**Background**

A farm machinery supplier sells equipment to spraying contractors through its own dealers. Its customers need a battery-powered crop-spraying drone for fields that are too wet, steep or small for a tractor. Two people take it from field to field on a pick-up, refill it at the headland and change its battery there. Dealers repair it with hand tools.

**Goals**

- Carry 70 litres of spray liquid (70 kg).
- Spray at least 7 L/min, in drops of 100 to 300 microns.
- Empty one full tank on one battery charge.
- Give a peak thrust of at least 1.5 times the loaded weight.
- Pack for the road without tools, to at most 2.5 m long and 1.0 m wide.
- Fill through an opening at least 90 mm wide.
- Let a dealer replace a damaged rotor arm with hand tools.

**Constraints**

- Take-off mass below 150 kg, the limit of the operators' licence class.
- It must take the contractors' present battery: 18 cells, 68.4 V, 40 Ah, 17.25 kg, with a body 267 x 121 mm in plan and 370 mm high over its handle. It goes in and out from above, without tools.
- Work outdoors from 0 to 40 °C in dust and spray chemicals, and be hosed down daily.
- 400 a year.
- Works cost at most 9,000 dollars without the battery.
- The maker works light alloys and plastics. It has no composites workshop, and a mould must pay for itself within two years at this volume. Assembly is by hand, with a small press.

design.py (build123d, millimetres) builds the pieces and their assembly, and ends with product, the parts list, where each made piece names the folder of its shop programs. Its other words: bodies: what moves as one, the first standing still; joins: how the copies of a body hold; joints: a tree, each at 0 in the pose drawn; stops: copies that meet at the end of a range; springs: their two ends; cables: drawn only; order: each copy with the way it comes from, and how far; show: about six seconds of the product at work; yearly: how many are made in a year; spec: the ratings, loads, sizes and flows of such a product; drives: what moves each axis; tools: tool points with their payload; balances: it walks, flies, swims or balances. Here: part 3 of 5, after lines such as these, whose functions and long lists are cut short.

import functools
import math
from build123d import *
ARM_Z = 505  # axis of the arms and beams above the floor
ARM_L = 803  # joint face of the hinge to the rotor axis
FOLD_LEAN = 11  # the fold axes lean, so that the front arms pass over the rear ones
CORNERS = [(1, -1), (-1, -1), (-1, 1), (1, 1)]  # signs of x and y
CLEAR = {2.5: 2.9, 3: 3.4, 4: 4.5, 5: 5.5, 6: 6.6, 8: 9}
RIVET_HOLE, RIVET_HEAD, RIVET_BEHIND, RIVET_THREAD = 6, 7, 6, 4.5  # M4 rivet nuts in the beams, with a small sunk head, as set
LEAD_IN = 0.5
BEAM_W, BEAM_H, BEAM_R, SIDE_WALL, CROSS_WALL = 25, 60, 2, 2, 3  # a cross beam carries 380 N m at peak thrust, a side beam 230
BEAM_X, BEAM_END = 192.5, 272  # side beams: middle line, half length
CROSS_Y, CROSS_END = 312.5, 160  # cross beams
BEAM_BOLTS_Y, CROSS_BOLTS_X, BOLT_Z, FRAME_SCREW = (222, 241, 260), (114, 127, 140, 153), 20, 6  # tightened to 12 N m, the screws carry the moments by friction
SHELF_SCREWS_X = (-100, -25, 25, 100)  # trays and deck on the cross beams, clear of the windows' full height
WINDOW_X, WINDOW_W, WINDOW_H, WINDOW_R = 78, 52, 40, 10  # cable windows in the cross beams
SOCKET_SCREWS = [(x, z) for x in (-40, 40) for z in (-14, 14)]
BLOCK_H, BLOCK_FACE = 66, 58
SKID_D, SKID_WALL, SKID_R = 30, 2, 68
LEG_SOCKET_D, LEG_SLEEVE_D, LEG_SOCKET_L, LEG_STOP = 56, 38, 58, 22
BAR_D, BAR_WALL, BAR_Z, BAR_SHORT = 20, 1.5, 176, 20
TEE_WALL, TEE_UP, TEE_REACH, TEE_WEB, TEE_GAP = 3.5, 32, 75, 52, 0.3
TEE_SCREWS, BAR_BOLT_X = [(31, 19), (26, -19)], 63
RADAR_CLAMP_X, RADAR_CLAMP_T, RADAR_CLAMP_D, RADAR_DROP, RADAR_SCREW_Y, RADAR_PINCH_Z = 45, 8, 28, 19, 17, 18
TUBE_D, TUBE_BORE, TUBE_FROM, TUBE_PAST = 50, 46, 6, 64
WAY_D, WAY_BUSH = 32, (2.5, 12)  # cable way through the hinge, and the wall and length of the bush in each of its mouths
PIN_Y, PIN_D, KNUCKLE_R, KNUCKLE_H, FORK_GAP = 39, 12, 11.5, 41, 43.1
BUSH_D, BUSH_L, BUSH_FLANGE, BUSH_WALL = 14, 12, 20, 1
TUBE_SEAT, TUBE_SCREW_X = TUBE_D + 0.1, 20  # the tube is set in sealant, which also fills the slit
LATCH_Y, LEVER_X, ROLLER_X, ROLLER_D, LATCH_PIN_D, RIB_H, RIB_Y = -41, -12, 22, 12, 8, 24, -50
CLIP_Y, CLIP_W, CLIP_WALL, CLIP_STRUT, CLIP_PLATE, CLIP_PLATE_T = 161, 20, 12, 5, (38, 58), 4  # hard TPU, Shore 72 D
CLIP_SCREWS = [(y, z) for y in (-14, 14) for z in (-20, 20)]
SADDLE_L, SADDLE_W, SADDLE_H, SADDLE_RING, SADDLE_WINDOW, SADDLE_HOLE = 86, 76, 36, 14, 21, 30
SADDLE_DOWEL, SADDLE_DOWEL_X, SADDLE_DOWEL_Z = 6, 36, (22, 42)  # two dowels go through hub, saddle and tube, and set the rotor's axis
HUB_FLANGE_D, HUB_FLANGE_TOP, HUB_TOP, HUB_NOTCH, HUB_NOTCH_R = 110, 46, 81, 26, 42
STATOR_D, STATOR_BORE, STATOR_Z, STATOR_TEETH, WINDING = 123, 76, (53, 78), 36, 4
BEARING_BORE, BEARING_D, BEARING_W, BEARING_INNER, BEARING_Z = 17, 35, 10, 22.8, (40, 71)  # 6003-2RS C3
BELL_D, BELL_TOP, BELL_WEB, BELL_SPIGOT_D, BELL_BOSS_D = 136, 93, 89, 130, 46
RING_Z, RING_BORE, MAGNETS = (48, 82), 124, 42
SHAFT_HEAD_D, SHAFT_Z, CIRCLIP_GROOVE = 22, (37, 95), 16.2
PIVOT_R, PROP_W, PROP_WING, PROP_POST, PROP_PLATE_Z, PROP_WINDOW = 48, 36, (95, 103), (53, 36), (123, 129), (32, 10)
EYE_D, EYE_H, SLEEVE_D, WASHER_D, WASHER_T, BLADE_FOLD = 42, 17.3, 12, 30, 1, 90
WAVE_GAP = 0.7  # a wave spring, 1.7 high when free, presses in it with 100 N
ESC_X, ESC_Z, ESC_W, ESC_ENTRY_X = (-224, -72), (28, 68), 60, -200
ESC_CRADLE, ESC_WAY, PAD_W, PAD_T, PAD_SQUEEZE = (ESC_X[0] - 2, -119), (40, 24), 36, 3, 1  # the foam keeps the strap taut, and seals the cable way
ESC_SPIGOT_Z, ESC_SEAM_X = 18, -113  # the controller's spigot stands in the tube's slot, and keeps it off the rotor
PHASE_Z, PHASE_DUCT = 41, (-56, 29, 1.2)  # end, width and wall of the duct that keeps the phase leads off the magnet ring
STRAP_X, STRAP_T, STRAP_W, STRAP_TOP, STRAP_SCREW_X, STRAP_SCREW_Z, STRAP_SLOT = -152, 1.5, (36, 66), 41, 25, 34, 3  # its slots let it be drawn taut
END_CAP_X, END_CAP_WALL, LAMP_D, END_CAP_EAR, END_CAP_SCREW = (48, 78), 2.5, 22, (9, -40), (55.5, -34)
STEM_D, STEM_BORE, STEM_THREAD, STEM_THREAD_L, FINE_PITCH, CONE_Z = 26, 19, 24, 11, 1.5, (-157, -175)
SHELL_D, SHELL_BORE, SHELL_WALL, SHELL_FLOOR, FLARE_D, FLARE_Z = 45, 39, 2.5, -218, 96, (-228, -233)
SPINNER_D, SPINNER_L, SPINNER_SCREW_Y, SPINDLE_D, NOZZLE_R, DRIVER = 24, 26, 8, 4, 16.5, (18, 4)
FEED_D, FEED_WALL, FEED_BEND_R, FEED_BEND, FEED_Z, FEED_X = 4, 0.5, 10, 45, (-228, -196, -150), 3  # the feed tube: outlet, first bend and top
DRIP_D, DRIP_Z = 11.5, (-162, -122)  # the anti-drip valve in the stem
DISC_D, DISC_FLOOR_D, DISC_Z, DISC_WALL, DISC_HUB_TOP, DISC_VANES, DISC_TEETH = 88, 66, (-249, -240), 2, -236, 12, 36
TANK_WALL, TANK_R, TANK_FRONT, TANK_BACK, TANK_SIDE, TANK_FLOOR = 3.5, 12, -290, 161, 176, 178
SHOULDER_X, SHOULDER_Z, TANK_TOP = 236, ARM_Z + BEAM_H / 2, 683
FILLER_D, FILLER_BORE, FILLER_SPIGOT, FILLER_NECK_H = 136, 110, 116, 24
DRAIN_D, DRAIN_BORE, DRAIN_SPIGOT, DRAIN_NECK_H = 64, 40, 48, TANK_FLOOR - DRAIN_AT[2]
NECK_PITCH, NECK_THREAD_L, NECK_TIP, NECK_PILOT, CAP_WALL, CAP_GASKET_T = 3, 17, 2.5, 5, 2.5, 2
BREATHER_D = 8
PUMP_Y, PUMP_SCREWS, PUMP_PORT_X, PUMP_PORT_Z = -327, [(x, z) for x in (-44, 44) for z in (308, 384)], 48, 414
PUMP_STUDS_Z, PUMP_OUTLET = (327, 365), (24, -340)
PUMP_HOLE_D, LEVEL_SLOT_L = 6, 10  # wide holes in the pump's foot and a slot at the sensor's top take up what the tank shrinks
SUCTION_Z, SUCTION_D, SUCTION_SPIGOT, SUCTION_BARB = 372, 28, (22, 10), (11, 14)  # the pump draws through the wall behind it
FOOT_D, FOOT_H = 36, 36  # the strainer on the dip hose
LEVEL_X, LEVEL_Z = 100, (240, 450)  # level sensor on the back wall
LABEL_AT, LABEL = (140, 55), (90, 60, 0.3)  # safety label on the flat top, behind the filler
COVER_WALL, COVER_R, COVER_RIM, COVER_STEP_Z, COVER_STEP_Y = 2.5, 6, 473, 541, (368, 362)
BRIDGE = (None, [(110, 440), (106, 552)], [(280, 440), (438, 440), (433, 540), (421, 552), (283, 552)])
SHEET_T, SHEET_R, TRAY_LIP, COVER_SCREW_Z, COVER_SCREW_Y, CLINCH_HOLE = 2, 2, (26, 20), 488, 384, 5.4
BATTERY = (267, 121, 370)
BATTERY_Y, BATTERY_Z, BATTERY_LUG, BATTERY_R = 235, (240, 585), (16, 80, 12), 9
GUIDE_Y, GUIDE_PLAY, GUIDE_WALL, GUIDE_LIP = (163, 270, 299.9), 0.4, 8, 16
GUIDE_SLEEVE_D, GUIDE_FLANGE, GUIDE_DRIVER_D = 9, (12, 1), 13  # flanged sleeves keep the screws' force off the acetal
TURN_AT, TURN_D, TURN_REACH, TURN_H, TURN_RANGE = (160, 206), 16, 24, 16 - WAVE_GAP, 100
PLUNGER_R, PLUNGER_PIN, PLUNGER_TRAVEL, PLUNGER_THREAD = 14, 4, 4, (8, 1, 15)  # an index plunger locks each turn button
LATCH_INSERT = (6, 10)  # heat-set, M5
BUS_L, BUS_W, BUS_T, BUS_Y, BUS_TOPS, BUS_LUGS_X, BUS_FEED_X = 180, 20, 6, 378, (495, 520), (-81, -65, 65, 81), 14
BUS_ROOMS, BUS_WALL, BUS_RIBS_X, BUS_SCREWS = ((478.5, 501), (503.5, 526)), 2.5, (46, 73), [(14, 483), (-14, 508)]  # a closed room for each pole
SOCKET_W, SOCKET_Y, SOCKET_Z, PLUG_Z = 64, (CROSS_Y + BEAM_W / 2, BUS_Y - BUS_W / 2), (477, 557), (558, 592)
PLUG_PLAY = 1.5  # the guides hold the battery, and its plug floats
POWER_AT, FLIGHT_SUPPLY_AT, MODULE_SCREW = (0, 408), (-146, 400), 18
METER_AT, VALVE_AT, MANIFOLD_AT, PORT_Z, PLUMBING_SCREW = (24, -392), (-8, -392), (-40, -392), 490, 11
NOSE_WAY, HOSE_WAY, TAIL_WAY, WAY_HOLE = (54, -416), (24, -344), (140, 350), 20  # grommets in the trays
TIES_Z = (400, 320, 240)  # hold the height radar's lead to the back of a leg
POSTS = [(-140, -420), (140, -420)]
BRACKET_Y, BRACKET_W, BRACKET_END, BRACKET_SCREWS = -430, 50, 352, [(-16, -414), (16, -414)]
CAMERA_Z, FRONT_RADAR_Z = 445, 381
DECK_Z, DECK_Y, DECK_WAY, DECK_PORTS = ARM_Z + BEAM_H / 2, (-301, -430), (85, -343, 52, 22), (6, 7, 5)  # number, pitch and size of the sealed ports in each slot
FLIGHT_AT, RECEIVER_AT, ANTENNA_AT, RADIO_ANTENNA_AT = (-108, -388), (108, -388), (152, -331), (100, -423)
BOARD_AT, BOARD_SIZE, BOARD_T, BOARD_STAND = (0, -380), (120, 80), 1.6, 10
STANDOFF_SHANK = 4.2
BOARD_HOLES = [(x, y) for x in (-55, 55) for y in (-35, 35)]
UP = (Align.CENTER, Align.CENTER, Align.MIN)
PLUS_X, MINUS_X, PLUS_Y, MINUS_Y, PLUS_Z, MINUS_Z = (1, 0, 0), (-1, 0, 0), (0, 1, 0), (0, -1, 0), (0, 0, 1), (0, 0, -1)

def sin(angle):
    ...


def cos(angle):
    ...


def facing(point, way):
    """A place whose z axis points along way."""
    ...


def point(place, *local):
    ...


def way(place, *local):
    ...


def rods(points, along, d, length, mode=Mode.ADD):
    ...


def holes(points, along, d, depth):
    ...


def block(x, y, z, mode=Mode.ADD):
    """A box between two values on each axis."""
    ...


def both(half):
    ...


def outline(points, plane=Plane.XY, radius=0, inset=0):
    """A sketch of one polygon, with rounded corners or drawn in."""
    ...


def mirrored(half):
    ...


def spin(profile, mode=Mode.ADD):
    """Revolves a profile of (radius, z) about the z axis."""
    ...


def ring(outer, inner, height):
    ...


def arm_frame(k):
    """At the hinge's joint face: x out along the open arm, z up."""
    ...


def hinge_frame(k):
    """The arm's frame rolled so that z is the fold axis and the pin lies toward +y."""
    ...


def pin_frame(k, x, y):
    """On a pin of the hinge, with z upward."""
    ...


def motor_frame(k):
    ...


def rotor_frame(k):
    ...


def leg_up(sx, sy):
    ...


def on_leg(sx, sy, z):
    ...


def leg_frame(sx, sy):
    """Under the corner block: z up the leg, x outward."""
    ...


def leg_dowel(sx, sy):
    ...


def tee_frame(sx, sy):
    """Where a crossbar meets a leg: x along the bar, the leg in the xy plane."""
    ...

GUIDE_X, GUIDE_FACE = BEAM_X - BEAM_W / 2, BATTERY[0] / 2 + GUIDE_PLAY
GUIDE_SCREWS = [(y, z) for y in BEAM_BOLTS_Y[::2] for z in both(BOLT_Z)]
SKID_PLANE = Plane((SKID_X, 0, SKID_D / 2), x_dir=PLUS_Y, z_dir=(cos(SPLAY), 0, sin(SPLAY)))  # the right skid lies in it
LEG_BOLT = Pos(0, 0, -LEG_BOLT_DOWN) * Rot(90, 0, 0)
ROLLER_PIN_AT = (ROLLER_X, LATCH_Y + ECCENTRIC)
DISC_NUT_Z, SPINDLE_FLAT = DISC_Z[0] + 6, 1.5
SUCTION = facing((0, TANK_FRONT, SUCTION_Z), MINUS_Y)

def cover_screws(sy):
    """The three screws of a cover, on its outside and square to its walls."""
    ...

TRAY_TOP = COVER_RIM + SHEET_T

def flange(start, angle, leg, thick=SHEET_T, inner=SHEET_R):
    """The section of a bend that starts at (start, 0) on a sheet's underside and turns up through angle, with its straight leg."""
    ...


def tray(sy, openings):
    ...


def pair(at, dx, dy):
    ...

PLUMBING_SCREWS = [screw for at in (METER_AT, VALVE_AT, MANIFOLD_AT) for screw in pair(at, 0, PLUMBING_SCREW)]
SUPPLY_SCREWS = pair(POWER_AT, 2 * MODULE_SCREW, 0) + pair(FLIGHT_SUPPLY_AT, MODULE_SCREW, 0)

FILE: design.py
NOSE_TRAY_HOLES = [*[(p, CLEAR[3]) for p in PLUMBING_SCREWS], *[(p, CLEAR[4]) for p in POSTS], *[(p, CLINCH_HOLE) for p in BRACKET_SCREWS], (HOSE_WAY, WAY_HOLE), (NOSE_WAY, WAY_HOLE)]
TAIL_TRAY_HOLES = [*[(p, CLEAR[3]) for p in SUPPLY_SCREWS], (TAIL_WAY, WAY_HOLE)]
ANTENNAS, RADIO_ANTENNAS = ([(x, at[1]) for x in both(at[0])] for at in (ANTENNA_AT, RADIO_ANTENNA_AT))
DECK_SCREWS = pair(FLIGHT_AT, MODULE_SCREW, 0) + pair(RECEIVER_AT, MODULE_SCREW, 0) + ANTENNAS + RADIO_ANTENNAS
BOARD_POSTS = [(BOARD_AT[0] + x, BOARD_AT[1] + y) for x, y in BOARD_HOLES]


def make_nose_tray():
    return tray(-1, NOSE_TRAY_HOLES)


def make_tail_tray():
    return tray(1, TAIL_TRAY_HOLES)


def deck_plan():
    with BuildSketch() as plan:
        add(outline(mirrored([(CROSS_END - 1, DECK_Y[0]), (CROSS_END - 1, DECK_Y[1] + 14), (CROSS_END - 15, DECK_Y[1])]), radius=3))
        with Locations(*[(x, DECK_WAY[1]) for x in both(DECK_WAY[0])]):
            SlotOverall(*DECK_WAY[2:], mode=Mode.SUBTRACT)
        for points, d in (([(x, -CROSS_Y) for x in SHELF_SCREWS_X] + POSTS, CLEAR[4]), (DECK_SCREWS, CLEAR[3]), (BOARD_POSTS, STANDOFF_SHANK)):
            with Locations(*points):
                Circle(d / 2, mode=Mode.SUBTRACT)
    return plan.sketch


def make_deck():
    with BuildPart() as deck:
        extrude(deck_plan(), SHEET_T)
    return deck.part


BRACKET_FOOT, BRACKET_T, BRACKET_R = 23, 4, 4
BRACKET_HOLES = [(x, z) for z in (CAMERA_Z, FRONT_RADAR_Z) for x in both(MODULE_SCREW)]


def make_sensor_bracket():
    """Hangs under the nose tray, in its place; the camera and the front radar are screwed to its face."""
    outer = BRACKET_R + BRACKET_T
    with BuildPart() as bracket:
        hanging = Pos(0, 0, COVER_RIM) * Rot(0, 0, -90) * Rot(180, 0, 0)
        extrude(hanging * flange(-BRACKET_Y - outer, 90, COVER_RIM - outer - BRACKET_END, BRACKET_T, BRACKET_R), BRACKET_W / 2, both=True)
        block(both(BRACKET_W / 2), (BRACKET_Y + outer, BRACKET_Y + BRACKET_FOOT), (COVER_RIM - BRACKET_T, COVER_RIM))
        holes([(x, y, COVER_RIM) for x, y in BRACKET_SCREWS], MINUS_Z, CLEAR[4], BRACKET_T)
        holes([(x, BRACKET_Y, z) for x, z in BRACKET_HOLES], PLUS_Y, CLEAR[3], BRACKET_T)
    return bracket.part


def make_bus_bar():
    with BuildPart() as bar:
        Box(BUS_L, BUS_W, BUS_T, align=UP)
        holes([(BUS_FEED_X, 0, 0)], PLUS_Z, CLEAR[8], BUS_T)
        holes([(x, 0, 0) for x in BUS_LUGS_X], PLUS_Z, 5, BUS_T)
    return bar.part


BUS_BACK = BUS_Y + BUS_W / 2 + 0.3


def bus_rooms():
    """The room of each pole, with ribs over and under its bar and a boss for a screw."""
    plane, deep = Plane.XZ.offset(-BUS_BACK), BUS_BACK - SOCKET_Y[1]
    with BuildPart() as rooms:
        for (low, high), top in zip(BUS_ROOMS, BUS_TOPS):
            with BuildSketch(plane) as room:
                with Locations((0, (low + high) / 2)):
                    RectangleRounded(BUS_L + 1, high - low, 1)
                for x, z in [(s * BUS_RIBS_X[0], (top + 0.2, high)) for s in (1, -1)] + [(s * BUS_RIBS_X[1], (low, top - BUS_T - 0.2)) for s in (1, -1)]:
                    with Locations((x, sum(z) / 2)):
                        Rectangle(2.2, z[1] - z[0], mode=Mode.SUBTRACT)
                for x, z in BUS_SCREWS:
                    if low < z < high:
                        with Locations((x, z - 1)):
                            Rectangle(8, 10, mode=Mode.SUBTRACT)
            extrude(room.sketch, deep, taper=-0.6)
    return rooms.part


def make_bus_housing():
    """Goes over both bars from behind and is screwed to the socket: it carries their ends, and puts a wall between the poles and round them."""
    low, high = BUS_ROOMS[0][0] - BUS_WALL, BUS_ROOMS[1][1] + BUS_WALL
    with BuildPart() as housing:
        with BuildSketch(Plane.XZ.offset(-BUS_BACK - BUS_WALL)):
            with Locations((0, (low + high) / 2)):
                RectangleRounded(BUS_L + 1 + 2 * BUS_WALL, high - low, 1 + BUS_WALL)
        extrude(amount=BUS_BACK + BUS_WALL - SOCKET_Y[1], taper=-0.6)
        add(bus_rooms(), mode=Mode.SUBTRACT)
        holes([(x, SOCKET_Y[1], z) for x, z in BUS_SCREWS], PLUS_Y, CLEAR[3], 30)
    return housing.part


def make_hub_board():
    with BuildPart() as board:
        with BuildSketch():
            Rectangle(*BOARD_SIZE)
            with Locations(*BOARD_HOLES):
                Circle(1.6, mode=Mode.SUBTRACT)
        extrude(amount=BOARD_T)
    return board.part


# ================================================================ Bought units
TUBE_L = ARM_L + TUBE_PAST


def make_arm_tube():
    """x from the hinge's joint face. It is drilled in one jig: for either lean of the hinge, and for the saddle's dowels."""
    with BuildPart() as tube:
        rods([(TUBE_FROM, 0, 0)], PLUS_X, TUBE_D, TUBE_L - TUBE_FROM)
        holes([(0, 0, 0)], PLUS_X, TUBE_BORE, TUBE_L)
        for lean in both(FOLD_LEAN):
            across = Vector(0, sin(lean), cos(lean))
            holes([Vector(TUBE_SCREW_X, 0, 0) - across * TUBE_D], across, 5.1, 2 * TUBE_D)
        holes([(ARM_L + x, 0, 0) for x in both(SADDLE_DOWEL_X)], PLUS_Z, SADDLE_DOWEL + 0.1, TUBE_D)
        with BuildSketch():  # up to the controller
            with Locations((ARM_L + ESC_ENTRY_X, 0)):
                SlotOverall(*ESC_WAY)
        extrude(amount=TUBE_D, mode=Mode.SUBTRACT)
        holes([(ARM_L, 0, 0)], MINUS_Z, 26, TUBE_D)  # down to the atomizer
    return tube.part


def make_stator():
    low, high = STATOR_Z
    with BuildPart() as stator:
        spin([(STATOR_BORE / 2, low), (STATOR_D / 2, low), (STATOR_D / 2, high), (STATOR_BORE / 2, high)])
        with Locations((0, 0, low - WINDING)):
            with PolarLocations(STATOR_D / 2 - 9.5, STATOR_TEETH):
                Box(14, 7, high - low + 2 * WINDING, align=UP)  # coils
        block((-HUB_NOTCH_R - 8, -HUB_NOTCH_R - 3), both(12), (SADDLE_H + 1, low))  # lead guard
    return stator.part


def make_magnet_ring():
    with BuildPart() as piece:
        spin([(BELL_SPIGOT_D / 2, RING_Z[0]), (BELL_D / 2 - 1, RING_Z[0]), (BELL_D / 2, RING_Z[0] + 1), (BELL_D / 2, RING_Z[1]), (BELL_SPIGOT_D / 2, RING_Z[1])])
        with Locations((0, 0, STATOR_Z[0])):
            with PolarLocations(RING_BORE / 2 + 2, MAGNETS):
                Box(4, 7.5, STATOR_Z[1] - STATOR_Z[0], align=UP)
    return piece.part


def make_bearing_inner():
    return ring(BEARING_INNER, BEARING_BORE, BEARING_W)


def make_bearing_outer():
    return ring(BEARING_D, BEARING_INNER + 0.1, BEARING_W)


ESC_SCREWS = [facing((STRAP_X + x, s * TUBE_D / 2, STRAP_SCREW_Z), (0, s, 0)) for s in (1, -1) for x in both(STRAP_SCREW_X)]


def make_controller():
    low, top = ESC_Z
    with BuildPart() as case:
        extrude(outline(mirrored([(TUBE_D / 2, low), (TUBE_D / 2, STRAP_TOP + 1), (ESC_W / 2, STRAP_TOP + 3), (ESC_W / 2, top - 10), (ESC_W / 2 - 2, top - 8)]), Plane.YZ.offset(ESC_X[0])), ESC_X[1] - ESC_X[0])
        with Locations((ESC_X[0] + 54, 0, top - 8)):
            with GridLocations(22, 8, 5, 7):
                Box(18, 3, 8, align=UP)  # fins
        block((ESC_X[0] + 111, ESC_X[1] - 6), both(ESC_W / 2 - 6), (top - 8, top - 2))  # lid over the phase terminals
        rods([(x, y, top - 2) for x in (ESC_X[0] + 116, ESC_X[1] - 11) for y in both(ESC_W / 2 - 11)], PLUS_Z, 5.5, 1.5)  # its screws
        for s in (1, -1):
            block((ESC_SEAM_X - 0.5, ESC_SEAM_X + 0.5), (s * (ESC_W / 2 - 1), s * ESC_W), (low, top), Mode.SUBTRACT)
            rods([(x, s * ESC_W / 2, top - 16) for x in (ESC_SEAM_X + 8, ESC_X[1] - 10)], (0, s, 0), 7, 1)  # blanking caps
        end, wide, wall = PHASE_DUCT
        block((ESC_X[1], end), both(wide / 2), (PHASE_Z - 4 - wall, PHASE_Z + 4 + wall))
        block((ESC_X[1], end), both(wide / 2 - wall), (PHASE_Z - 4, PHASE_Z + 4), Mode.SUBTRACT)
        block(ESC_CRADLE, both(PAD_W / 2 + 2), (15, low + 1))
        holes([(ESC_CRADLE[0], 0, 0)], PLUS_X, TUBE_D + 2 * (PAD_T - PAD_SQUEEZE), 200)
        for less, mode in ((0.3, Mode.ADD), (3, Mode.SUBTRACT)):
            with BuildSketch(Plane.XY.offset(ESC_SPIGOT_Z)):
                with Locations((ESC_ENTRY_X, 0)):
                    SlotOverall(ESC_WAY[0] - less, ESC_WAY[1] - less)
            extrude(amount=low - ESC_SPIGOT_Z, mode=mode)
        for screw in ESC_SCREWS:
            holes([screw.position], way(screw, 0, 0, -1), 4, 9)
    return case.part


def make_controller_pad():
    with BuildPart() as pad:
        rods([(ESC_CRADLE[0], 0, 0)], PLUS_X, TUBE_D + 2 * PAD_T, ESC_CRADLE[1] - ESC_CRADLE[0])
        holes([(ESC_CRADLE[0], 0, 0)], PLUS_X, TUBE_D, 200)
        block(ESC_CRADLE, both(PAD_W / 2), (0, TUBE_D), Mode.INTERSECT)
        with BuildSketch():
            with Locations((ESC_ENTRY_X, 0)):
                SlotOverall(*ESC_WAY)
        extrude(amount=TUBE_D, mode=Mode.SUBTRACT)
    return pad.part


def make_blade_spring():
    """Drawn as the ring that its waves fill"""
    return ring(24, SLEEVE_D + 1, WAVE_GAP)


def make_stem_bush():
    """Guards the hose and the lead from the edges of tube and holder."""
    with BuildPart() as bush:
        spin([(10.5, -22), (STEM_THREAD / 2 + 0.8, -22), (STEM_THREAD / 2 + 0.8, -54), (10.5, -54)])
    return bush.part


def make_way_bush():
    """Its mouth on z = 0, rounded so that the leads slide over it."""
    wall, length = WAY_BUSH
    with BuildPart() as bush:
        add(Pos(0, 0, -length) * ring(WAY_D + 0.4, WAY_D - 2 * wall, length))
        fillet(bush.edges().filter_by(GeomType.CIRCLE).group_by(SortBy.RADIUS)[0], wall - 0.2)
    return bush.part


def make_drip_valve():
    """Pushed onto the feed tube, and takes the hose in its top; its inside is left plain"""
    (low, high), r = DRIP_Z, DRIP_D / 2
    with BuildPart() as valve:
        spin([(FEED_D / 2, low), (r - 2, low), (r - 2, low + 2), (r, low + 2), (r, high - 2), (r - 1, high - 2), (r - 1, high), (3, high), (3, high - 13), (1.5, high - 13), (1.5, FEED_Z[2]), (FEED_D / 2, FEED_Z[2])])
    return valve.part


def make_lamp():
    face = END_CAP_X[1]
    with BuildPart() as lamp:
        revolve(outline([(face - 12, 0), (face - 12, LAMP_D / 2 - 0.1), (face, LAMP_D / 2 - 0.1), (face, 14), (face + 2, 14), (face + 4.5, 9), (face + 5.5, 0)]), Axis.X)
    return lamp.part


def make_spinner_case():
    with BuildPart() as case:
        rods([(0, 0, SHELL_FLOOR)], PLUS_Z, SPINNER_D, SPINNER_L)
        holes([(0, 0, SHELL_FLOOR)], PLUS_Z, 6.05, SPINNER_L - 3)
        holes([(0, y, SHELL_FLOOR) for y in both(SPINNER_SCREW_Y)], PLUS_Z, 2.5, 5)
    return case.part


def make_spinner_shaft():
    with BuildPart() as shaft:
        spin([(0, SHELL_FLOOR + SPINNER_L - 3), (3, SHELL_FLOOR + SPINNER_L - 3), (3, DISC_HUB_TOP), (SPINDLE_D / 2, DISC_HUB_TOP), (SPINDLE_D / 2, DISC_Z[0] + 0.5), (0, DISC_Z[0] + 0.5)])
        block((SPINDLE_FLAT, 3), both(3), (DISC_Z[0], DISC_HUB_TOP), Mode.SUBTRACT)
    return shaft.part


def make_spinner_driver():
    with BuildPart() as driver:
        rods([(0, 0, 0)], PLUS_Z, *DRIVER)
        chamfer(driver.edges().group_by(Axis.Z)[-1], 0.5)
    return driver.part


PUMP_BACK, PUMP_MOTOR, PUMP_HEAD = TANK_FRONT, (300, 358), (358, 428)


def barb(d, length):
    """Two saw teeth for a hose and its ear clamp; its root on z = 0."""
    r, tooth = d / 2, length / 4
    with BuildPart() as piece:
        spin([(0, 0), (r - 0.5, 0), (r - 0.5, 2 * tooth), (r + 0.3, 2 * tooth), (r - 0.5, 3 * tooth), (r + 0.3, 3 * tooth), (r - 0.7, length), (0, length)])
    return piece.part


def make_pump_case():
    with BuildPart() as pump:
        with BuildSketch(Plane.XZ.offset(-PUMP_BACK)):
            with Locations((0, 346)):
                RectangleRounded(107, 96, 8)
        extrude(amount=4)
        rods([(0, PUMP_Y, PUMP_MOTOR[0])], PLUS_Z, 52, PUMP_MOTOR[1] - PUMP_MOTOR[0])
        with Locations((0, PUMP_Y, PUMP_MOTOR[0])):
            with PolarLocations(26.5, 14):
                Box(4, 4, PUMP_MOTOR[1] - PUMP_MOTOR[0], align=UP)  # cooling ribs
        block(both(20), (PUMP_BACK - 4, PUMP_Y), (PUMP_MOTOR[0], PUMP_HEAD[0]))
        extrude(outline(mirrored([(33, PUMP_BACK - 4), (33, PUMP_Y - 22), (24, PUMP_Y - 31)]), Plane.XY.offset(PUMP_HEAD[0])), PUMP_HEAD[1] - PUMP_HEAD[0])
        rods([(-PUMP_PORT_X, PUMP_Y, PUMP_PORT_Z)], PLUS_X, 18, 2 * PUMP_PORT_X)  # capped side ports
        rods([(x, PUMP_BACK - 4, z) for x in both(PUMP_SCREWS[-1][0]) for z in PUMP_STUDS_Z], MINUS_Y, 7, 2.5)  # the screws of its own foot
        holes([(0, PUMP_BACK, SUCTION_Z)], MINUS_Y, SUCTION_D + 9, 0.5)
        rods([(0, PUMP_BACK - 0.5, SUCTION_Z)], PLUS_Y, SUCTION_SPIGOT[0], SUCTION_SPIGOT[1] + 0.5)
        add(SUCTION * Pos(0, 0, -SUCTION_SPIGOT[1]) * Rot(180, 0, 0) * barb(*SUCTION_BARB))
        rods([(*PUMP_OUTLET, PUMP_HEAD[1] - 6)], PLUS_Z, 17, 16)  # push-in port
        holes([(0, PUMP_BACK + SUCTION_SPIGOT[1] + SUCTION_BARB[1], SUCTION_Z)], MINUS_Y, 8, 47)
        holes([(*PUMP_OUTLET, PUMP_HEAD[1] + 10)], MINUS_Z, 10, 14)
        holes([(*PUMP_OUTLET, PUMP_HEAD[1])], MINUS_Z, 7, 40)
        holes([(-4, PUMP_Y + 16, SUCTION_Z)], (PUMP_OUTLET[0] + 4, PUMP_OUTLET[1] - PUMP_Y - 16, 19), 8, 46)  # through the head
        holes([(x, PUMP_BACK, z) for x, z in PUMP_SCREWS], MINUS_Y, PUMP_HOLE_D, 4)
        holes([(0, PUMP_Y, PUMP_MOTOR[0])], PLUS_Z, 30.1, 48)
    return pump.part


def make_pump_rotor():
    with BuildPart() as rotor:
        rods([(0, 0, 0)], PLUS_Z, 30, 46)
    return rotor.part


def make_suction_seal():
    """A top-hat grommet in the tank's wall, z = 0 outside; the pump's spigot squeezes it by a fifth. The dip hose and its clamp pass through it."""
    r, bore = SUCTION_D / 2 + 0.35, SUCTION_SPIGOT[0] / 2 - 0.4
    with BuildPart() as seal:
        spin([(bore, 0.5), (r + 3.6, 0.5), (r + 3.6, 0), (r, 0), (r, -TANK_WALL - 0.5), (r + 0.6, -TANK_WALL - 0.5), (r - 0.6, -9), (bore, -9)])
    return seal.part


def make_breather():
    """Lets air in as the tank empties, and no liquid out; z = 0 on the cap."""
    r = BREATHER_D / 2 + 0.3
    with BuildPart() as valve:
        spin([(2.5, 0.8), (r + 2, 0.8), (r + 2, 0), (r, 0), (r, -CAP_WALL), (r + 0.5, -CAP_WALL), (r - 0.5, -5), (0.8, -11), (0, -11), (0, -10), (2.5, -5)])
    return valve.part


def make_drain_cap():
    """z = 0 on the drain neck's rim, +z down. The cock hangs below."""
    with BuildPart() as cap:
        spin([(0, 0), (DRAIN_D / 2, 0), (DRAIN_D / 2, -NECK_THREAD_L), (DRAIN_D / 2 + 3, -NECK_THREAD_L), (DRAIN_D / 2 + 3, -8), (DRAIN_D / 2 + 6, -8), (DRAIN_D / 2 + 6, 3), (DRAIN_D / 2 + 4, 5),
              (7, 5), (7, 22), (9.5, 24), (9.5, 38), (0, 38)])
        rods([(0, 0, 31)], PLUS_Y, 11, 26)
    return cap.part


def make_foot_strainer():
    """Stands loose on the drain cap. With the cap off it drops out on its hose, to be clamped on or cleaned; its mesh is left out"""
    with BuildPart() as strainer:
        rods([(0, 0, 0)], PLUS_Z, FOOT_D, FOOT_H)
        add(Pos(0, 0, FOOT_H) * barb(*SUCTION_BARB))
        holes([(0, 0, FOOT_H - 2)], PLUS_Z, 8, SUCTION_BARB[1] + 2)
        holes([(0, 0, 2)], PLUS_Z, FOOT_D - 4, FOOT_H - 4)
        with Locations((0, 0, 3)):
            with PolarLocations(FOOT_D / 2 - 1, 10):
                Box(6, 6, FOOT_H - 12, align=UP, mode=Mode.SUBTRACT)
    return strainer.part

def make_filler_strainer():
    r = FILLER_BORE / 2
    with BuildPart() as basket:
        spin([(r - 1.7, 1.5), (r + 3, 1.5), (r + 3, 0), (r - 0.5, 0), (r - 12, -70), (0, -70), (0, -69), (r - 13, -69)])
        with Locations((0, 0, -60)):
            with PolarLocations(r - 6, 12):
                Box(16, 14, 48, align=UP, mode=Mode.SUBTRACT)  # windows, without their mesh
    return basket.part


def tank_insert(d, length, thread):
    """Closed at its inner end; z = 0 on the tank's outside. Its knurls and grooves are left out"""
    with BuildPart() as insert:
        rods([(0, 0, 0)], MINUS_Z, d + 0.06, length - 0.3)
        chamfer(insert.edges().group_by(Axis.Z)[0], LEAD_IN)
        holes([(0, 0, 0)], MINUS_Z, thread, length - 1.5)
    return insert.part


def make_level_sensor():
    with BuildPart() as sensor:
        with BuildSketch(Plane.XZ.offset(-TANK_BACK)):
            with Locations((LEVEL_X, sum(LEVEL_Z) / 2)):
                RectangleRounded(22, LEVEL_Z[1] - LEVEL_Z[0] + 20, 4)
        extrude(amount=-4)
        holes([(LEVEL_X, TANK_BACK, LEVEL_Z[0])], PLUS_Y, CLEAR[4], 10)  # the lower screw sets the empty mark
        with BuildSketch(Plane.XZ.offset(-TANK_BACK)):
            with Locations((LEVEL_X, LEVEL_Z[1])):
                SlotOverall(LEVEL_SLOT_L, CLEAR[4], rotation=90)
        extrude(amount=-4, mode=Mode.SUBTRACT)
    return sensor.part


def make_safety_label():
    with BuildPart() as label:
        with BuildSketch():
            RectangleRounded(*LABEL[:2], 4)
        extrude(amount=LABEL[2])
    return label.part


PLUG_BLADE, CONTACT_W = (48, 22, 24), 14


def make_battery():
    """The head's lugs rest on the guides, and the plug overhangs into the socket."""
    (wide, thick, high), (low, top), (lug_out, lug_long, lug_high) = BATTERY, BATTERY_Z, BATTERY_LUG
    with BuildPart() as pack:
        with BuildSketch(Plane.XY.offset(low + 5)):
            with Locations((0, BATTERY_Y)):
                RectangleRounded(wide, thick, BATTERY_R)
        extrude(amount=top - low - 5)
        chamfer(pack.edges().filter_by(Axis.Z, reverse=True), 4)
        with Locations(*[(x, BATTERY_Y + y, low) for x in both(wide / 2) for y in both(24)]):
            Box(4, 5, SHOULDER_Z - low, align=UP, mode=Mode.SUBTRACT)  # grooves in the case
        for sx in (1, -1):
            block((sx * (wide / 2 - 3), sx * (wide / 2 + lug_out)), (BATTERY_Y - lug_long / 2 - 10, BATTERY_Y + lug_long / 2 - 10), (SHOULDER_Z, SHOULDER_Z + lug_high))
            block((sx * (wide / 2 - 1.5), sx * (wide / 2 + 1)), (BATTERY_Y - 50, BATTERY_Y + 50), (top - 22, top - 16), Mode.SUBTRACT)
            rods([(sx * (wide / 2 - 5), BATTERY_Y - 50, top - 4)], PLUS_Y, 8, 100)  # rail along the head
            for y in both(thick / 2 - 23):
                block((sx * (wide / 2 - 40), sx * (wide / 2 - 10)), (BATTERY_Y + y - 13, BATTERY_Y + y + 13), (low, low + 5))  # feet
        arch = low + high
        handle = mirrored([(112, top - 1), (112, top + 4), (70, arch)]) + mirrored([(100, top - 1), (68, arch - 5)])[::-1]
        extrude(outline(handle, Plane.XZ.offset(-BATTERY_Y)), 14, both=True)
        extrude(outline([(BATTERY_Y + 30, PLUG_Z[0]), (SOCKET_Y[1], PLUG_Z[0]), (SOCKET_Y[1], PLUG_Z[1] - 14), (SOCKET_Y[1] - 14, PLUG_Z[1]), (BATTERY_Y + 30, PLUG_Z[1])], Plane.YZ), 42, both=True)
        block(both(24), (BATTERY_Y + 38, BATTERY_Y + 66), (PLUG_Z[1] - 2, PLUG_Z[1]), Mode.SUBTRACT)  # the plug's sunk panel, and its screws
        rods([(x, y, PLUG_Z[1]) for x in both(32) for y in (BATTERY_Y + 80, SOCKET_Y[1] - 22)], PLUS_Z, 11, 3)
        block(both(PLUG_BLADE[0] / 2), (sum(SOCKET_Y) / 2 - PLUG_BLADE[1] / 2, sum(SOCKET_Y) / 2 + PLUG_BLADE[1] / 2), (PLUG_Z[0] - PLUG_BLADE[2], PLUG_Z[0]))
        chamfer(pack.faces().filter_by(Plane.XY).sort_by_distance((0, sum(SOCKET_Y) / 2, PLUG_Z[0] - PLUG_BLADE[2]))[0].edges(), 2)  # finds the socket
        with Locations(*[(x, sum(SOCKET_Y) / 2, PLUG_Z[0] - PLUG_BLADE[2]) for x in both(BUS_FEED_X)]):
            Box(CONTACT_W + 2 * PLUG_PLAY, 4, PLUG_BLADE[2] - 3, align=UP, mode=Mode.SUBTRACT)  # its two poles, whose sprung jaws follow the blades
    return pack.part


BUS_FEEDS = [(-BUS_FEED_X, BUS_Y, BUS_TOPS[0]), (BUS_FEED_X, BUS_Y, BUS_TOPS[1])]  # minus below, plus above


def socket_contact(feed):
    """A blade that stands up into the battery's plug, and its terminal under a bus bar."""
    (x, y, top), middle = feed, sum(SOCKET_Y) / 2
    with BuildPart() as contact:
        block((x - 11, x + 11), (SOCKET_Y[1], y + BUS_W / 2), (top - BUS_T - 10, top - BUS_T))
        extrude(outline([(SOCKET_Y[1], top - BUS_T), (middle + 2, top - BUS_T), (middle + 2, PLUG_Z[0] - 7), (middle + 1, PLUG_Z[0] - 5), (middle - 1, PLUG_Z[0] - 5), (middle - 2, PLUG_Z[0] - 7),
                         (middle - 2, top - BUS_T - 4), (SOCKET_Y[1], top - BUS_T - 4)], Plane.YZ.offset(x)), CONTACT_W / 2, both=True)
        holes([(x, y, top - BUS_T)], MINUS_Z, 8, 10)
    return contact.part


def make_battery_socket():
    """Each pole stands in a well of its own under the plug, which drains to the side."""
    middle, floor = sum(SOCKET_Y) / 2, PLUG_Z[0] - PLUG_BLADE[2] - 1
    across = (middle - PLUG_BLADE[1] / 2 - PLUG_PLAY, middle + PLUG_BLADE[1] / 2 + PLUG_PLAY)
    with BuildPart() as socket:
        block(both(SOCKET_W / 2), SOCKET_Y, SOCKET_Z)
        block(both(47), (SOCKET_Y[0], SOCKET_Y[0] + 3), (ARM_Z - 22, ARM_Z + 22))
        block(both(PLUG_BLADE[0] / 2 + PLUG_PLAY), across, (floor, PLUG_Z[0]), Mode.SUBTRACT)
        for s in (1, -1):
            block((s * 2, s * (PLUG_BLADE[0] / 2 + PLUG_PLAY)), across, (floor - 6, floor), Mode.SUBTRACT)
            holes([(s * PLUG_BLADE[0] / 2, across[0] + 3, floor - 4)], (s, 0, 0), 4, 10)
        holes([(x, SOCKET_Y[0], ARM_Z + z) for x, z in SOCKET_SCREWS], PLUS_Y, CLEAR[4], 3)
        holes([(x, SOCKET_Y[1], z) for x, z in BUS_SCREWS], MINUS_Y, 3, 9)
        add([socket_contact(feed) for feed in BUS_FEEDS], mode=Mode.SUBTRACT)
    return socket.part


def make_socket_seal():
    """Fills the gap between the socket and the tail cover's window, and has a lip that lies on the cover."""
    top, long = BRIDGE[1][1][1], SOCKET_Y[1] - SOCKET_Y[0]
    with BuildPart() as seal:
        for z, high, wider in ((top - COVER_WALL, COVER_WALL, 2.8), (top, 2, 6)):
            with BuildSketch(Plane.XY.offset(z)):
                with Locations((0, sum(SOCKET_Y) / 2)):
                    RectangleRounded(SOCKET_W + 2 * wider, long + 2 * wider, wider + 1)
                    Rectangle(SOCKET_W - 0.4, long - 0.4, mode=Mode.SUBTRACT)
            extrude(amount=high)
    return seal.part


LUG_T, LUG_L, LUG_D = 2, 28, 9.5


def make_cable_lug():
    with BuildPart() as lug:
        with BuildSketch():
            with Locations((0, -4)):
                RectangleRounded(12, 20, 3)
        extrude(amount=LUG_T)
        rods([(0, -12, LUG_D / 2)], MINUS_Y, LUG_D, LUG_L - 12)
        holes([(0, 0, 0)], PLUS_Z, 5.3, LUG_T)
    return lug.part


def module(size, screws, ribs=0):
    """A cased module that stands on z = 0, with M3 threads in its underside."""
    with BuildPart() as case:
        with BuildSketch():
            RectangleRounded(*size[:2], 4)
        extrude(amount=size[2])
        chamfer(case.faces().sort_by(Axis.Z)[-1].edges(), 1.5)
        if ribs:
            with Locations((0, 0, size[2] - 3)):
                with GridLocations(size[0] / (ribs + 2), 1, ribs, 1):
                    Box(3, size[1], 3, align=UP, mode=Mode.SUBTRACT)
        holes([(x, y, 0) for x, y in screws], PLUS_Z, 3, 6)
    return case.part


MODULE_HOLES, POWER_HOLES = pair((0, 0), MODULE_SCREW, 0), pair((0, 0), 2 * MODULE_SCREW, 0)
LENGTHWAYS = pair((0, 0), 0, PLUMBING_SCREW)
FLIGHT_SIZE, RECEIVER_SIZE, POWER_SIZE, FLIGHT_SUPPLY_SIZE = (72, 46, 22), (51, 41, 12), (96, 28, 30), (48, 28, 18)
METER_SIZE, VALVE_SIZE, MANIFOLD_SIZE = (28, 32, 28), (32, 32, 26), (28, 32, 38)
PORT_UP, PORT_L, COUPLING = PORT_Z - TRAY_TOP, 4, (11, 10)  # the valve's two spigots plug into meter and manifold, each on two O-rings
MANIFOLD_PORTS = [(x, z) for z in (PORT_UP - 2, PORT_UP + 14) for x in both(6.5)]


def push_in(roots, d):
    """Push-in ports for a tube of diameter d, facing +y."""
    rods(roots, PLUS_Y, d + 6, PORT_L)
    holes([(x, y + PORT_L, z) for x, y, z in roots], MINUS_Y, d, 14)
    holes(roots, MINUS_Y, d - 2, 20)


def make_flow_meter():
    with BuildPart() as meter:
        add(module(METER_SIZE, LENGTHWAYS))
        push_in([(0, METER_SIZE[1] / 2, PORT_UP)], 10)
        holes([(-METER_SIZE[0] / 2, 0, PORT_UP)], PLUS_X, COUPLING[0] + 0.1, METER_SIZE[0] / 2)
    return meter.part


def make_spray_valve():
    reach = VALVE_SIZE[0] / 2 + COUPLING[1]
    with BuildPart() as valve:
        add(module(VALVE_SIZE, LENGTHWAYS))
        rods([(0, 0, VALVE_SIZE[2])], PLUS_Z, 26, 26)  # coil
        rods([(-reach, 0, PORT_UP)], PLUS_X, COUPLING[0], 2 * reach)
        holes([(-reach, 0, PORT_UP)], PLUS_X, 7, 2 * reach)
    return valve.part


def make_manifold():
    with BuildPart() as manifold:
        add(module(MANIFOLD_SIZE, LENGTHWAYS))
        push_in([(x, MANIFOLD_SIZE[1] / 2, z) for x, z in MANIFOLD_PORTS], 6)
        holes([(MANIFOLD_SIZE[0] / 2, 0, PORT_UP)], MINUS_X, COUPLING[0] + 0.1, MANIFOLD_SIZE[0] - 4)
        holes([(0, 0, PORT_UP - 5)], PLUS_Z, 16, 22)
    return manifold.part


ANTENNA_H = 56


def make_antenna():
    with BuildPart() as antenna:
        spin([(0, 0), (5.5, 0), (5.5, 6), (12, 8), (12, ANTENNA_H - 4), (8, ANTENNA_H), (0, ANTENNA_H)])
        holes([(0, 0, 0)], PLUS_Z, 3, 6)
    return antenna.part


def make_radio_antenna():
    with BuildPart() as antenna:
        spin([(0, 0), (4, 0), (4, 12), (3, 14), (2.5, 49), (1.5, 50), (0, 50)])
        holes([(0, 0, 0)], PLUS_Z, 3, 6)
    return antenna.part


def make_camera():
    """Its back on z = 0: a lens between two lamps."""
    with BuildPart() as camera:
        with BuildSketch():
            SlotOverall(110, 46)
        extrude(amount=26)
        fillet(camera.faces().sort_by(Axis.Z)[-1].edges(), 4)
        rods([(0, 0, 26)], PLUS_Z, 20, 3)
        holes([(0, 0, 29)], MINUS_Z, 12, 1.5)
        holes([(x, 0, 26) for x in both(35)], MINUS_Z, 16, 2)
        holes([(x, y, 0) for x, y in MODULE_HOLES], PLUS_Z, 3, 6)
    return camera.part


def make_front_radar():
    """Its back on z = 0."""
    with BuildPart() as radar:
        extrude(outline(mirrored([(20, -42), (35, -24), (35, 38)]), radius=4), 20)
        chamfer(radar.faces().sort_by(Axis.Z)[-1].edges(), 1.5)
        holes([(x, y, 0) for x, y in MODULE_HOLES], PLUS_Z, 3, 6)
    return radar.part


def make_height_radar():
    """Its flange on z = 0, looking down."""
    with BuildPart() as radar:
        with BuildSketch():
            RectangleRounded(2 * RADAR_CLAMP_X + 12, 62, 5)
        extrude(amount=-3)
        with BuildSketch(Plane.XY.offset(-3)):
            RectangleRounded(72, 62, 5)
        extrude(amount=-20, taper=4)
        rods([(30, 0, -10)], PLUS_X, 11, 26)  # its sealed plug
        holes([(x, y, 0) for x in both(RADAR_CLAMP_X) for y in both(RADAR_SCREW_Y)], MINUS_Z, CLEAR[3], 3)
    return radar.part


def make_window_grommet():
    """Edging for a cross beam's window; z = 0 in the middle of the wall."""
    with BuildPart() as grommet:
        with BuildSketch() as edge:
            RectangleRounded(WINDOW_W + 4, WINDOW_H + 4, WINDOW_R + 2)
            RectangleRounded(WINDOW_W - 2, WINDOW_H - 2, WINDOW_R - 1, mode=Mode.SUBTRACT)
        extrude(amount=CROSS_WALL / 2 + 1, both=True)
        with BuildSketch():
            RectangleRounded(WINDOW_W + 4, WINDOW_H + 4, WINDOW_R + 2)
            RectangleRounded(WINDOW_W, WINDOW_H, WINDOW_R, mode=Mode.SUBTRACT)
        extrude(amount=CROSS_WALL / 2, both=True, mode=Mode.SUBTRACT)
    return grommet.part


def make_deck_grommet():
    """Shuts a slot of the deck, and seals on each lead; z = 0 on the deck's underside."""
    (long, wide), (count, pitch, d) = DECK_WAY[2:], DECK_PORTS
    with BuildPart() as grommet:
        for z, high, outside in ((-1, 1, 4), (0, SHEET_T, 0), (SHEET_T, 1, 4)):
            with BuildSketch(Plane.XY.offset(z)):
                SlotOverall(long + outside, wide + outside)
                with GridLocations(pitch, 1, count, 1):
                    Circle(d / 2, mode=Mode.SUBTRACT)
            extrude(amount=high)
    return grommet.part


def make_cable_tie():
    """Round a leg on the z axis and a 4 mm lead on its +x side, with its tail cut off."""
    leg, lead, strap = SKID_D / 2, 2, 1.2
    with BuildPart() as tie:
        for grown, mode in ((strap, Mode.ADD), (0, Mode.SUBTRACT)):
            with BuildSketch():
                Circle(leg + grown)
                with Locations((leg + lead, 0)):
                    Circle(lead + grown)
                spread = math.degrees(math.acos((leg - lead) / (leg + lead)))
                add(outline([(x + (r + grown) * cos(spread), s * (r + grown) * sin(spread)) for x, r, s in ((0, leg, 1), (0, leg, -1), (leg + lead, lead, -1), (leg + lead, lead, 1))]))
            extrude(amount=1.8, both=True, mode=mode)
        block(both(3), (leg + 0.5, leg + 5), both(3))
    return tie.part


def make_tray_grommet():
    r = WAY_HOLE / 2
    with BuildPart() as grommet:
        spin([(r - 1.5, -1.5), (r + 2, -1.5), (r + 2, 0), (r, 0), (r, SHEET_T), (r + 2, SHEET_T), (r + 2, SHEET_T + 1.5), (r - 1.5, SHEET_T + 1.5)])
    return grommet.part


# ================================================================ Standard parts
CAP_HEADS = {2.5: (4.5, 2), 3: (5.5, 2.5), 4: (7, 3), 5: (8.5, 4), 6: (10, 5), 8: (13, 6)}  # ISO 4762: diameter, key
BUTTON_HEADS = {3: (5.7, 2), 4: (7.6, 2.5), 5: (9.5, 3), 6: (10.5, 4), 8: (14, 5)}  # ISO 7380
LOCK_NUTS = {3: (5.5, 2.4, 4), 4: (7, 3.2, 5), 5: (8, 4.7, 6.2), 6: (10, 5.2, 7)}  # ISO 10511: across flats, hexagon, whole height


def screw(head, d, length, key):
    """head: its profile, from the bearing face up."""
    top = head[-1][1]
    with BuildPart() as piece:
        spin([(0, -length), (0.38 * d, -length), (d / 2, 0.12 * d - length), (d / 2, 0), *head, (0, top)])
        with BuildSketch(Plane.XY.offset(top)):
            RegularPolygon(key / 2, 6, major_radius=False)
        extrude(amount=-0.55 * top, mode=Mode.SUBTRACT)
    return piece.part


@functools.cache
def cap_screw(d, length):
    head, key = CAP_HEADS[d]
    return screw([(head / 2, 0), (head / 2, 0.9 * d), (head / 2 - 0.1 * d, d)], d, length, key)


@functools.cache
def button_screw(d, length):
    head, key = BUTTON_HEADS[d]
    return screw([(head / 2, 0), (head / 2, 0.08 * d), (0.45 * head, 0.24 * d), (0.33 * head, 0.46 * d), (0.62 * key, 0.55 * d)], d, length, key)


def rivet_nut(wall):
    """As set: flush with the wall at z = 0, its neck folded into a collar behind it."""
    r, fold, end = RIVET_HOLE / 2, -wall - 1, -wall - RIVET_BEHIND
    with BuildPart() as nut:
        spin([(2.35, 0), (RIVET_HEAD / 2, 0), (r, -LEAD_IN), (r, -wall), (r + 1, -wall), (r + 1, fold), (r - 0.05, fold), (r - 0.05, end), (2, end), (2, end + RIVET_THREAD), (2.35, end + RIVET_THREAD)])
    return nut.part


def make_guide_sleeve():
    """Its flange's underside on z = 0; knurled, which is left out"""
    r, (flange, thick), bore = GUIDE_SLEEVE_D / 2 + 0.03, GUIDE_FLANGE, FRAME_SCREW / 2 + 0.2
    with BuildPart() as sleeve:
        spin([(bore, thick), (flange / 2, thick), (flange / 2, 0), (r, 0), (r, 0.3 - GUIDE_WALL), (r - 0.3, -GUIDE_WALL), (bore, -GUIDE_WALL)])
    return sleeve.part


def make_plunger_body():
    """The hexagon's underside on z = 0."""
    d, _, length = PLUNGER_THREAD
    with BuildPart() as body:
        spin([(0, 0), (d / 2, 0), (d / 2, 0.6 - length), (d / 2 - 0.6, -length), (0, -length)])
        add(hexagon(10, 5, PLUNGER_PIN))
        holes([(0, 0, -length)], PLUS_Z, PLUNGER_PIN + 0.06, length + 5)
    return body.part


def make_plunger_pin():
    r, tip = PLUNGER_PIN / 2, -PLUNGER_THREAD[2] - PLUNGER_TRAVEL
    with BuildPart() as pin:
        spin([(0, tip), (r - 0.3, tip), (r, tip + 0.3), (r, 5.3), (5.5, 5.3), (5.8, 11), (9, 15), (9, 18), (6, 21.5), (0, 22.3)])
    return pin.part


def make_shoulder_screw():
    """ISO 7379, 6 x 16, M5; the shoulder ends on z = 0."""
    with BuildPart() as piece:
        spin([(0, -9.5), (2.5, -9.5), (2.5, 0), (3, 0), (3, 16), (5, 16), (5, 20.5), (0, 20.5)])
        with BuildSketch(Plane.XY.offset(20.5)):
            RegularPolygon(1.5, 6, major_radius=False)
        extrude(amount=-2.5, mode=Mode.SUBTRACT)
    return piece.part


def hexagon(flats, height, thread):
    with BuildPart() as piece:
        with BuildSketch():
            RegularPolygon(flats / 2, 6, major_radius=False)
            Circle(thread / 2, mode=Mode.SUBTRACT)
        extrude(amount=height)
    return piece.part


@functools.cache
def lock_nut(d):
    flats, hexagon_h, height = LOCK_NUTS[d]
    with BuildPart() as nut:
        add(hexagon(flats, hexagon_h, d))
        spin([(d / 2, hexagon_h), (0.47 * flats, hexagon_h), (0.4 * flats, height), (d / 2, height)])
    return nut.part


def make_clinch_nut():
    with BuildPart() as nut:
        spin([(2, -0.9), (CLINCH_HOLE / 2, -0.9), (CLINCH_HOLE / 2, 0), (3.95, 0), (3.95, 2), (2, 2)])
    return nut.part


def make_latch_insert():
    with BuildPart() as insert:
        rods([(0, 0, 0)], MINUS_Z, *LATCH_INSERT)
        holes([(0, 0, 0)], MINUS_Z, 5, LATCH_INSERT[1])
    return insert.part


def make_board_standoff():
    return ring(STANDOFF_SHANK, 3, BOARD_STAND)


def dowel(d, length):
    with BuildPart() as pin:
        rods([(0, 0, 0)], PLUS_Z, d, length)
        chamfer(pin.edges().filter_by(GeomType.CIRCLE), 0.1 * d)
    return pin.part


def spring_pin(d, length, wall):
    """As it sits in its hole."""
    with BuildPart() as pin:
        add(dowel(d + 0.04, length))
        holes([(0, 0, 0)], PLUS_Z, d - 2 * wall, length)
        block((0, d), both(0.15), (0, length), Mode.SUBTRACT)
    return pin.part


def e_clip(groove, outside, thick):
    with BuildPart() as clip:
        add(ring(outside, groove, thick))
        extrude(outline([(0, -0.42 * groove), (outside, -0.7 * groove), (outside, 0.7 * groove), (0, 0.42 * groove)]), thick, mode=Mode.SUBTRACT)
    return clip.part


def make_circlip():
    """DIN 471, 17 x 1."""
    with BuildPart() as clip:
        with BuildSketch():
            with Locations((0, 0.45)):
                Circle(9.95)
            with Locations((-3.3, -9.3), (3.3, -9.3)):
                Circle(1.9)
                Circle(0.85, mode=Mode.SUBTRACT)
            Circle(CIRCLIP_GROOVE / 2, mode=Mode.SUBTRACT)
            Rectangle(3.3, 20, align=(Align.CENTER, Align.MAX), mode=Mode.SUBTRACT)
        extrude(amount=1)
    return clip.part


def make_hinge_bush():
    """The flange's underside on z = 0."""
    with BuildPart() as bush:
        spin([(PIN_D / 2, BUSH_WALL), (BUSH_FLANGE / 2, BUSH_WALL), (BUSH_FLANGE / 2, 0), (BUSH_D / 2, 0), (BUSH_D / 2, BUSH_WALL - BUSH_L + 0.6), (BUSH_D / 2 - 0.2, BUSH_WALL - BUSH_L), (PIN_D / 2, BUSH_WALL - BUSH_L)])
    return bush.part


# ================================================================ Places of all copies
def each(frames, *locals_):
    return [frame * local for frame in frames for local in locals_]


def upright(points, z):
    return [Pos(x, y, z) for x, y in points]


def hanging(points, z):
    return [Pos(x, y, z) * OVER for x, y in points]


HOME, OVER, ROUND = Location(), Rot(180, 0, 0), Rot(0, 0, 180)
TO_X, FROM_X, TO_Y, FROM_Y = Rot(0, 90, 0), Rot(0, -90, 0), Rot(-90, 0, 0), Rot(90, 0, 0)  # where each turns the z axis
FOUR = range(4)
ARMS, HINGES, MOTORS, ROTORS = ([frame(k) for k in FOUR] for frame in (arm_frame, hinge_frame, motor_frame, rotor_frame))
LEGS, TEES = ([frame(*corner) for corner in CORNERS] for frame in (leg_frame, tee_frame))
HINGE_PINS, LEVER_PINS = ([pin_frame(k, *at) for k in FOUR] for at in ((0, PIN_Y), (LEVER_X, LATCH_Y)))
ROLLER_PINS = each(HINGES, Pos(*ROLLER_PIN_AT, 0))
PIVOTS = each(ROTORS, Pos(PIVOT_R, 0, 0), ROUND * Pos(PIVOT_R, 0, 0))
LEVEL, FACE = Pos(0, 0, ARM_Z), BEAM_W / 2
SIDE_BEAMS = [turn * LEVEL * Pos(BEAM_X, 0, 0) for turn in (HOME, ROUND)]
CROSS_BEAMS = [turn * LEVEL * Pos(0, CROSS_Y, 0) for turn in (ROUND, HOME)]
CLIPS = [beam * Pos(FACE, y, 0) * (HOME if point(beam, 0, y, 0).Y > 0 else OVER) for beam in SIDE_BEAMS for y in both(CLIP_Y)]
FRONT_SHELF, REAR_SHELF = ([(x, y) for x in SHELF_SCREWS_X] for y in both(CROSS_Y))
TURNS = [Pos(*TURN_AT, SHOULDER_Z), Pos(-TURN_AT[0], TURN_AT[1], SHOULDER_Z) * ROUND]
BARS = [Pos(0, on_leg(1, sy, BAR_Z).Y, BAR_Z) for sy in (-1, 1)]
RADAR_CLAMPS = [BARS[0] * Pos(x, 0, 0) for x in both(RADAR_CLAMP_X)]
LEG_TIES = [Location(Plane(on_leg(1, -1, z), x_dir=Vector(PLUS_Y) - leg_up(1, -1) * leg_up(1, -1).Y, z_dir=leg_up(1, -1))) for z in TIES_Z]
COVER_SCREWS = cover_screws(-1) + cover_screws(1)
LUGS = [Pos(x, BUS_Y, top) for top in BUS_TOPS for x in BUS_LUGS_X]
DECK_TOP = DECK_Z + SHEET_T
ON_BRACKET = [Pos(0, BRACKET_Y, z) * FROM_Y for z in (CAMERA_Z, FRONT_RADAR_Z)]

PLACES = {
    "Side beam": SIDE_BEAMS,
    "Cross beam": CROSS_BEAMS,
    "Corner block right": [LEVEL * OVER, LEVEL],
    "Corner block left": [LEVEL * OVER, LEVEL],
    "Side beam screw": each(SIDE_BEAMS, *[Pos(FACE, sy * y, z) * TO_X for sy in (1, -1) for y in BEAM_BOLTS_Y for z in both(BOLT_Z)]),
    "Cross beam screw": each(CROSS_BEAMS, *[Pos(sx * x, FACE, z) * TO_Y for sx in (1, -1) for x in CROSS_BOLTS_X for z in both(BOLT_Z)]),
    "Window grommet": each(CROSS_BEAMS, *[Pos(x, FACE - CROSS_WALL / 2, 0) * TO_Y for x in both(WINDOW_X)]),
    "Cross rivet nut": hanging(FRONT_SHELF, TRAY_TOP) + upright(FRONT_SHELF, DECK_Z) + hanging(REAR_SHELF, TRAY_TOP) + [Pos(x, SOCKET_Y[0], ARM_Z + z) * TO_Y for x, z in SOCKET_SCREWS],
    "Rivet nut": each(CLIPS, *[Pos(0, y, z) * TO_X for y, z in CLIP_SCREWS]),
    "Stow clip": CLIPS,
    "Clip screw": each(CLIPS, *[Pos(CLIP_PLATE_T, y, z) * TO_X for y, z in CLIP_SCREWS]),
    "Battery guide right": [LEVEL],
    "Battery guide left": [LEVEL],
    **{name: each([LEVEL, LEVEL * Rot(0, 180, 0)], *[Pos(GUIDE_X - GUIDE_WALL - lift, y, z) * FROM_X for y, z in GUIDE_SCREWS]) for name, lift in (("Guide sleeve", 0), ("Guide screw", GUIDE_FLANGE[1]))},
    "Latch insert": TURNS,
    "Battery latch": TURNS,
    "Latch washer": each(TURNS, Pos(0, 0, TURN_H)),
    "Latch screw": TURNS,
    "Plunger": each(TURNS, Pos(PLUNGER_R, 0, TURN_H)),
    "Plunger pin": each(TURNS, Pos(PLUNGER_R, 0, TURN_H)),
    "Skid": [SKID_PLANE.location, ROUND * SKID_PLANE.location],
    "Leg socket": LEGS,
    "Leg dowel": [Pos(leg_dowel(*corner)) * Pos(0, 0, -8) for corner in CORNERS],
    "Leg screw": [Pos(leg.position) * Pos(0, 0, BLOCK_H) for leg in LEGS],
    "Leg bolt": each(LEGS, LEG_BOLT * Pos(0, 0, LEG_SLEEVE_D / 2)),
    "Leg nut": each(LEGS, LEG_BOLT * OVER * Pos(0, 0, LEG_SLEEVE_D / 2)),
    "Crossbar": [Location(Plane(bar.position, x_dir=PLUS_X, z_dir=way(tee, 0, 0, 1))) for bar, tee in zip(BARS, TEES[::2])],
    "Tee half A": TEES,
    "Tee half B": TEES,
    "Tee screw": each(TEES, *upright(TEE_SCREWS, TEE_WALL + TEE_GAP)),
    "Tee nut": each(TEES, *hanging(TEE_SCREWS, -TEE_WALL - TEE_GAP)),
    "Tee bolt": each(TEES, Pos(0, 0, LEG_SLEEVE_D / 2)),
    "Tee bolt nut": each(TEES, OVER * Pos(0, 0, LEG_SLEEVE_D / 2)),
    "Crossbar bolt": each(TEES, Pos(BAR_BOLT_X, 0, BAR_D / 2 + TEE_WALL + 0.5)),
    "Crossbar nut": each(TEES, OVER * Pos(BAR_BOLT_X, 0, BAR_D / 2 + TEE_WALL + 0.5)),
    "Radar clamp": RADAR_CLAMPS,
    "Radar clamp screw": each(RADAR_CLAMPS, Pos(0, -6, RADAR_PINCH_Z) * FROM_Y),
    "Radar clamp nut": each(RADAR_CLAMPS, Pos(0, 6, RADAR_PINCH_Z) * TO_Y),
    "Height radar": [BARS[0] * Pos(0, 0, -RADAR_DROP)],
    "Radar screw": each(RADAR_CLAMPS, *hanging(pair((0, 0), 0, RADAR_SCREW_Y), -RADAR_DROP - 3)),
    "Cable tie": LEG_TIES,
    "Hinge base": HINGES,
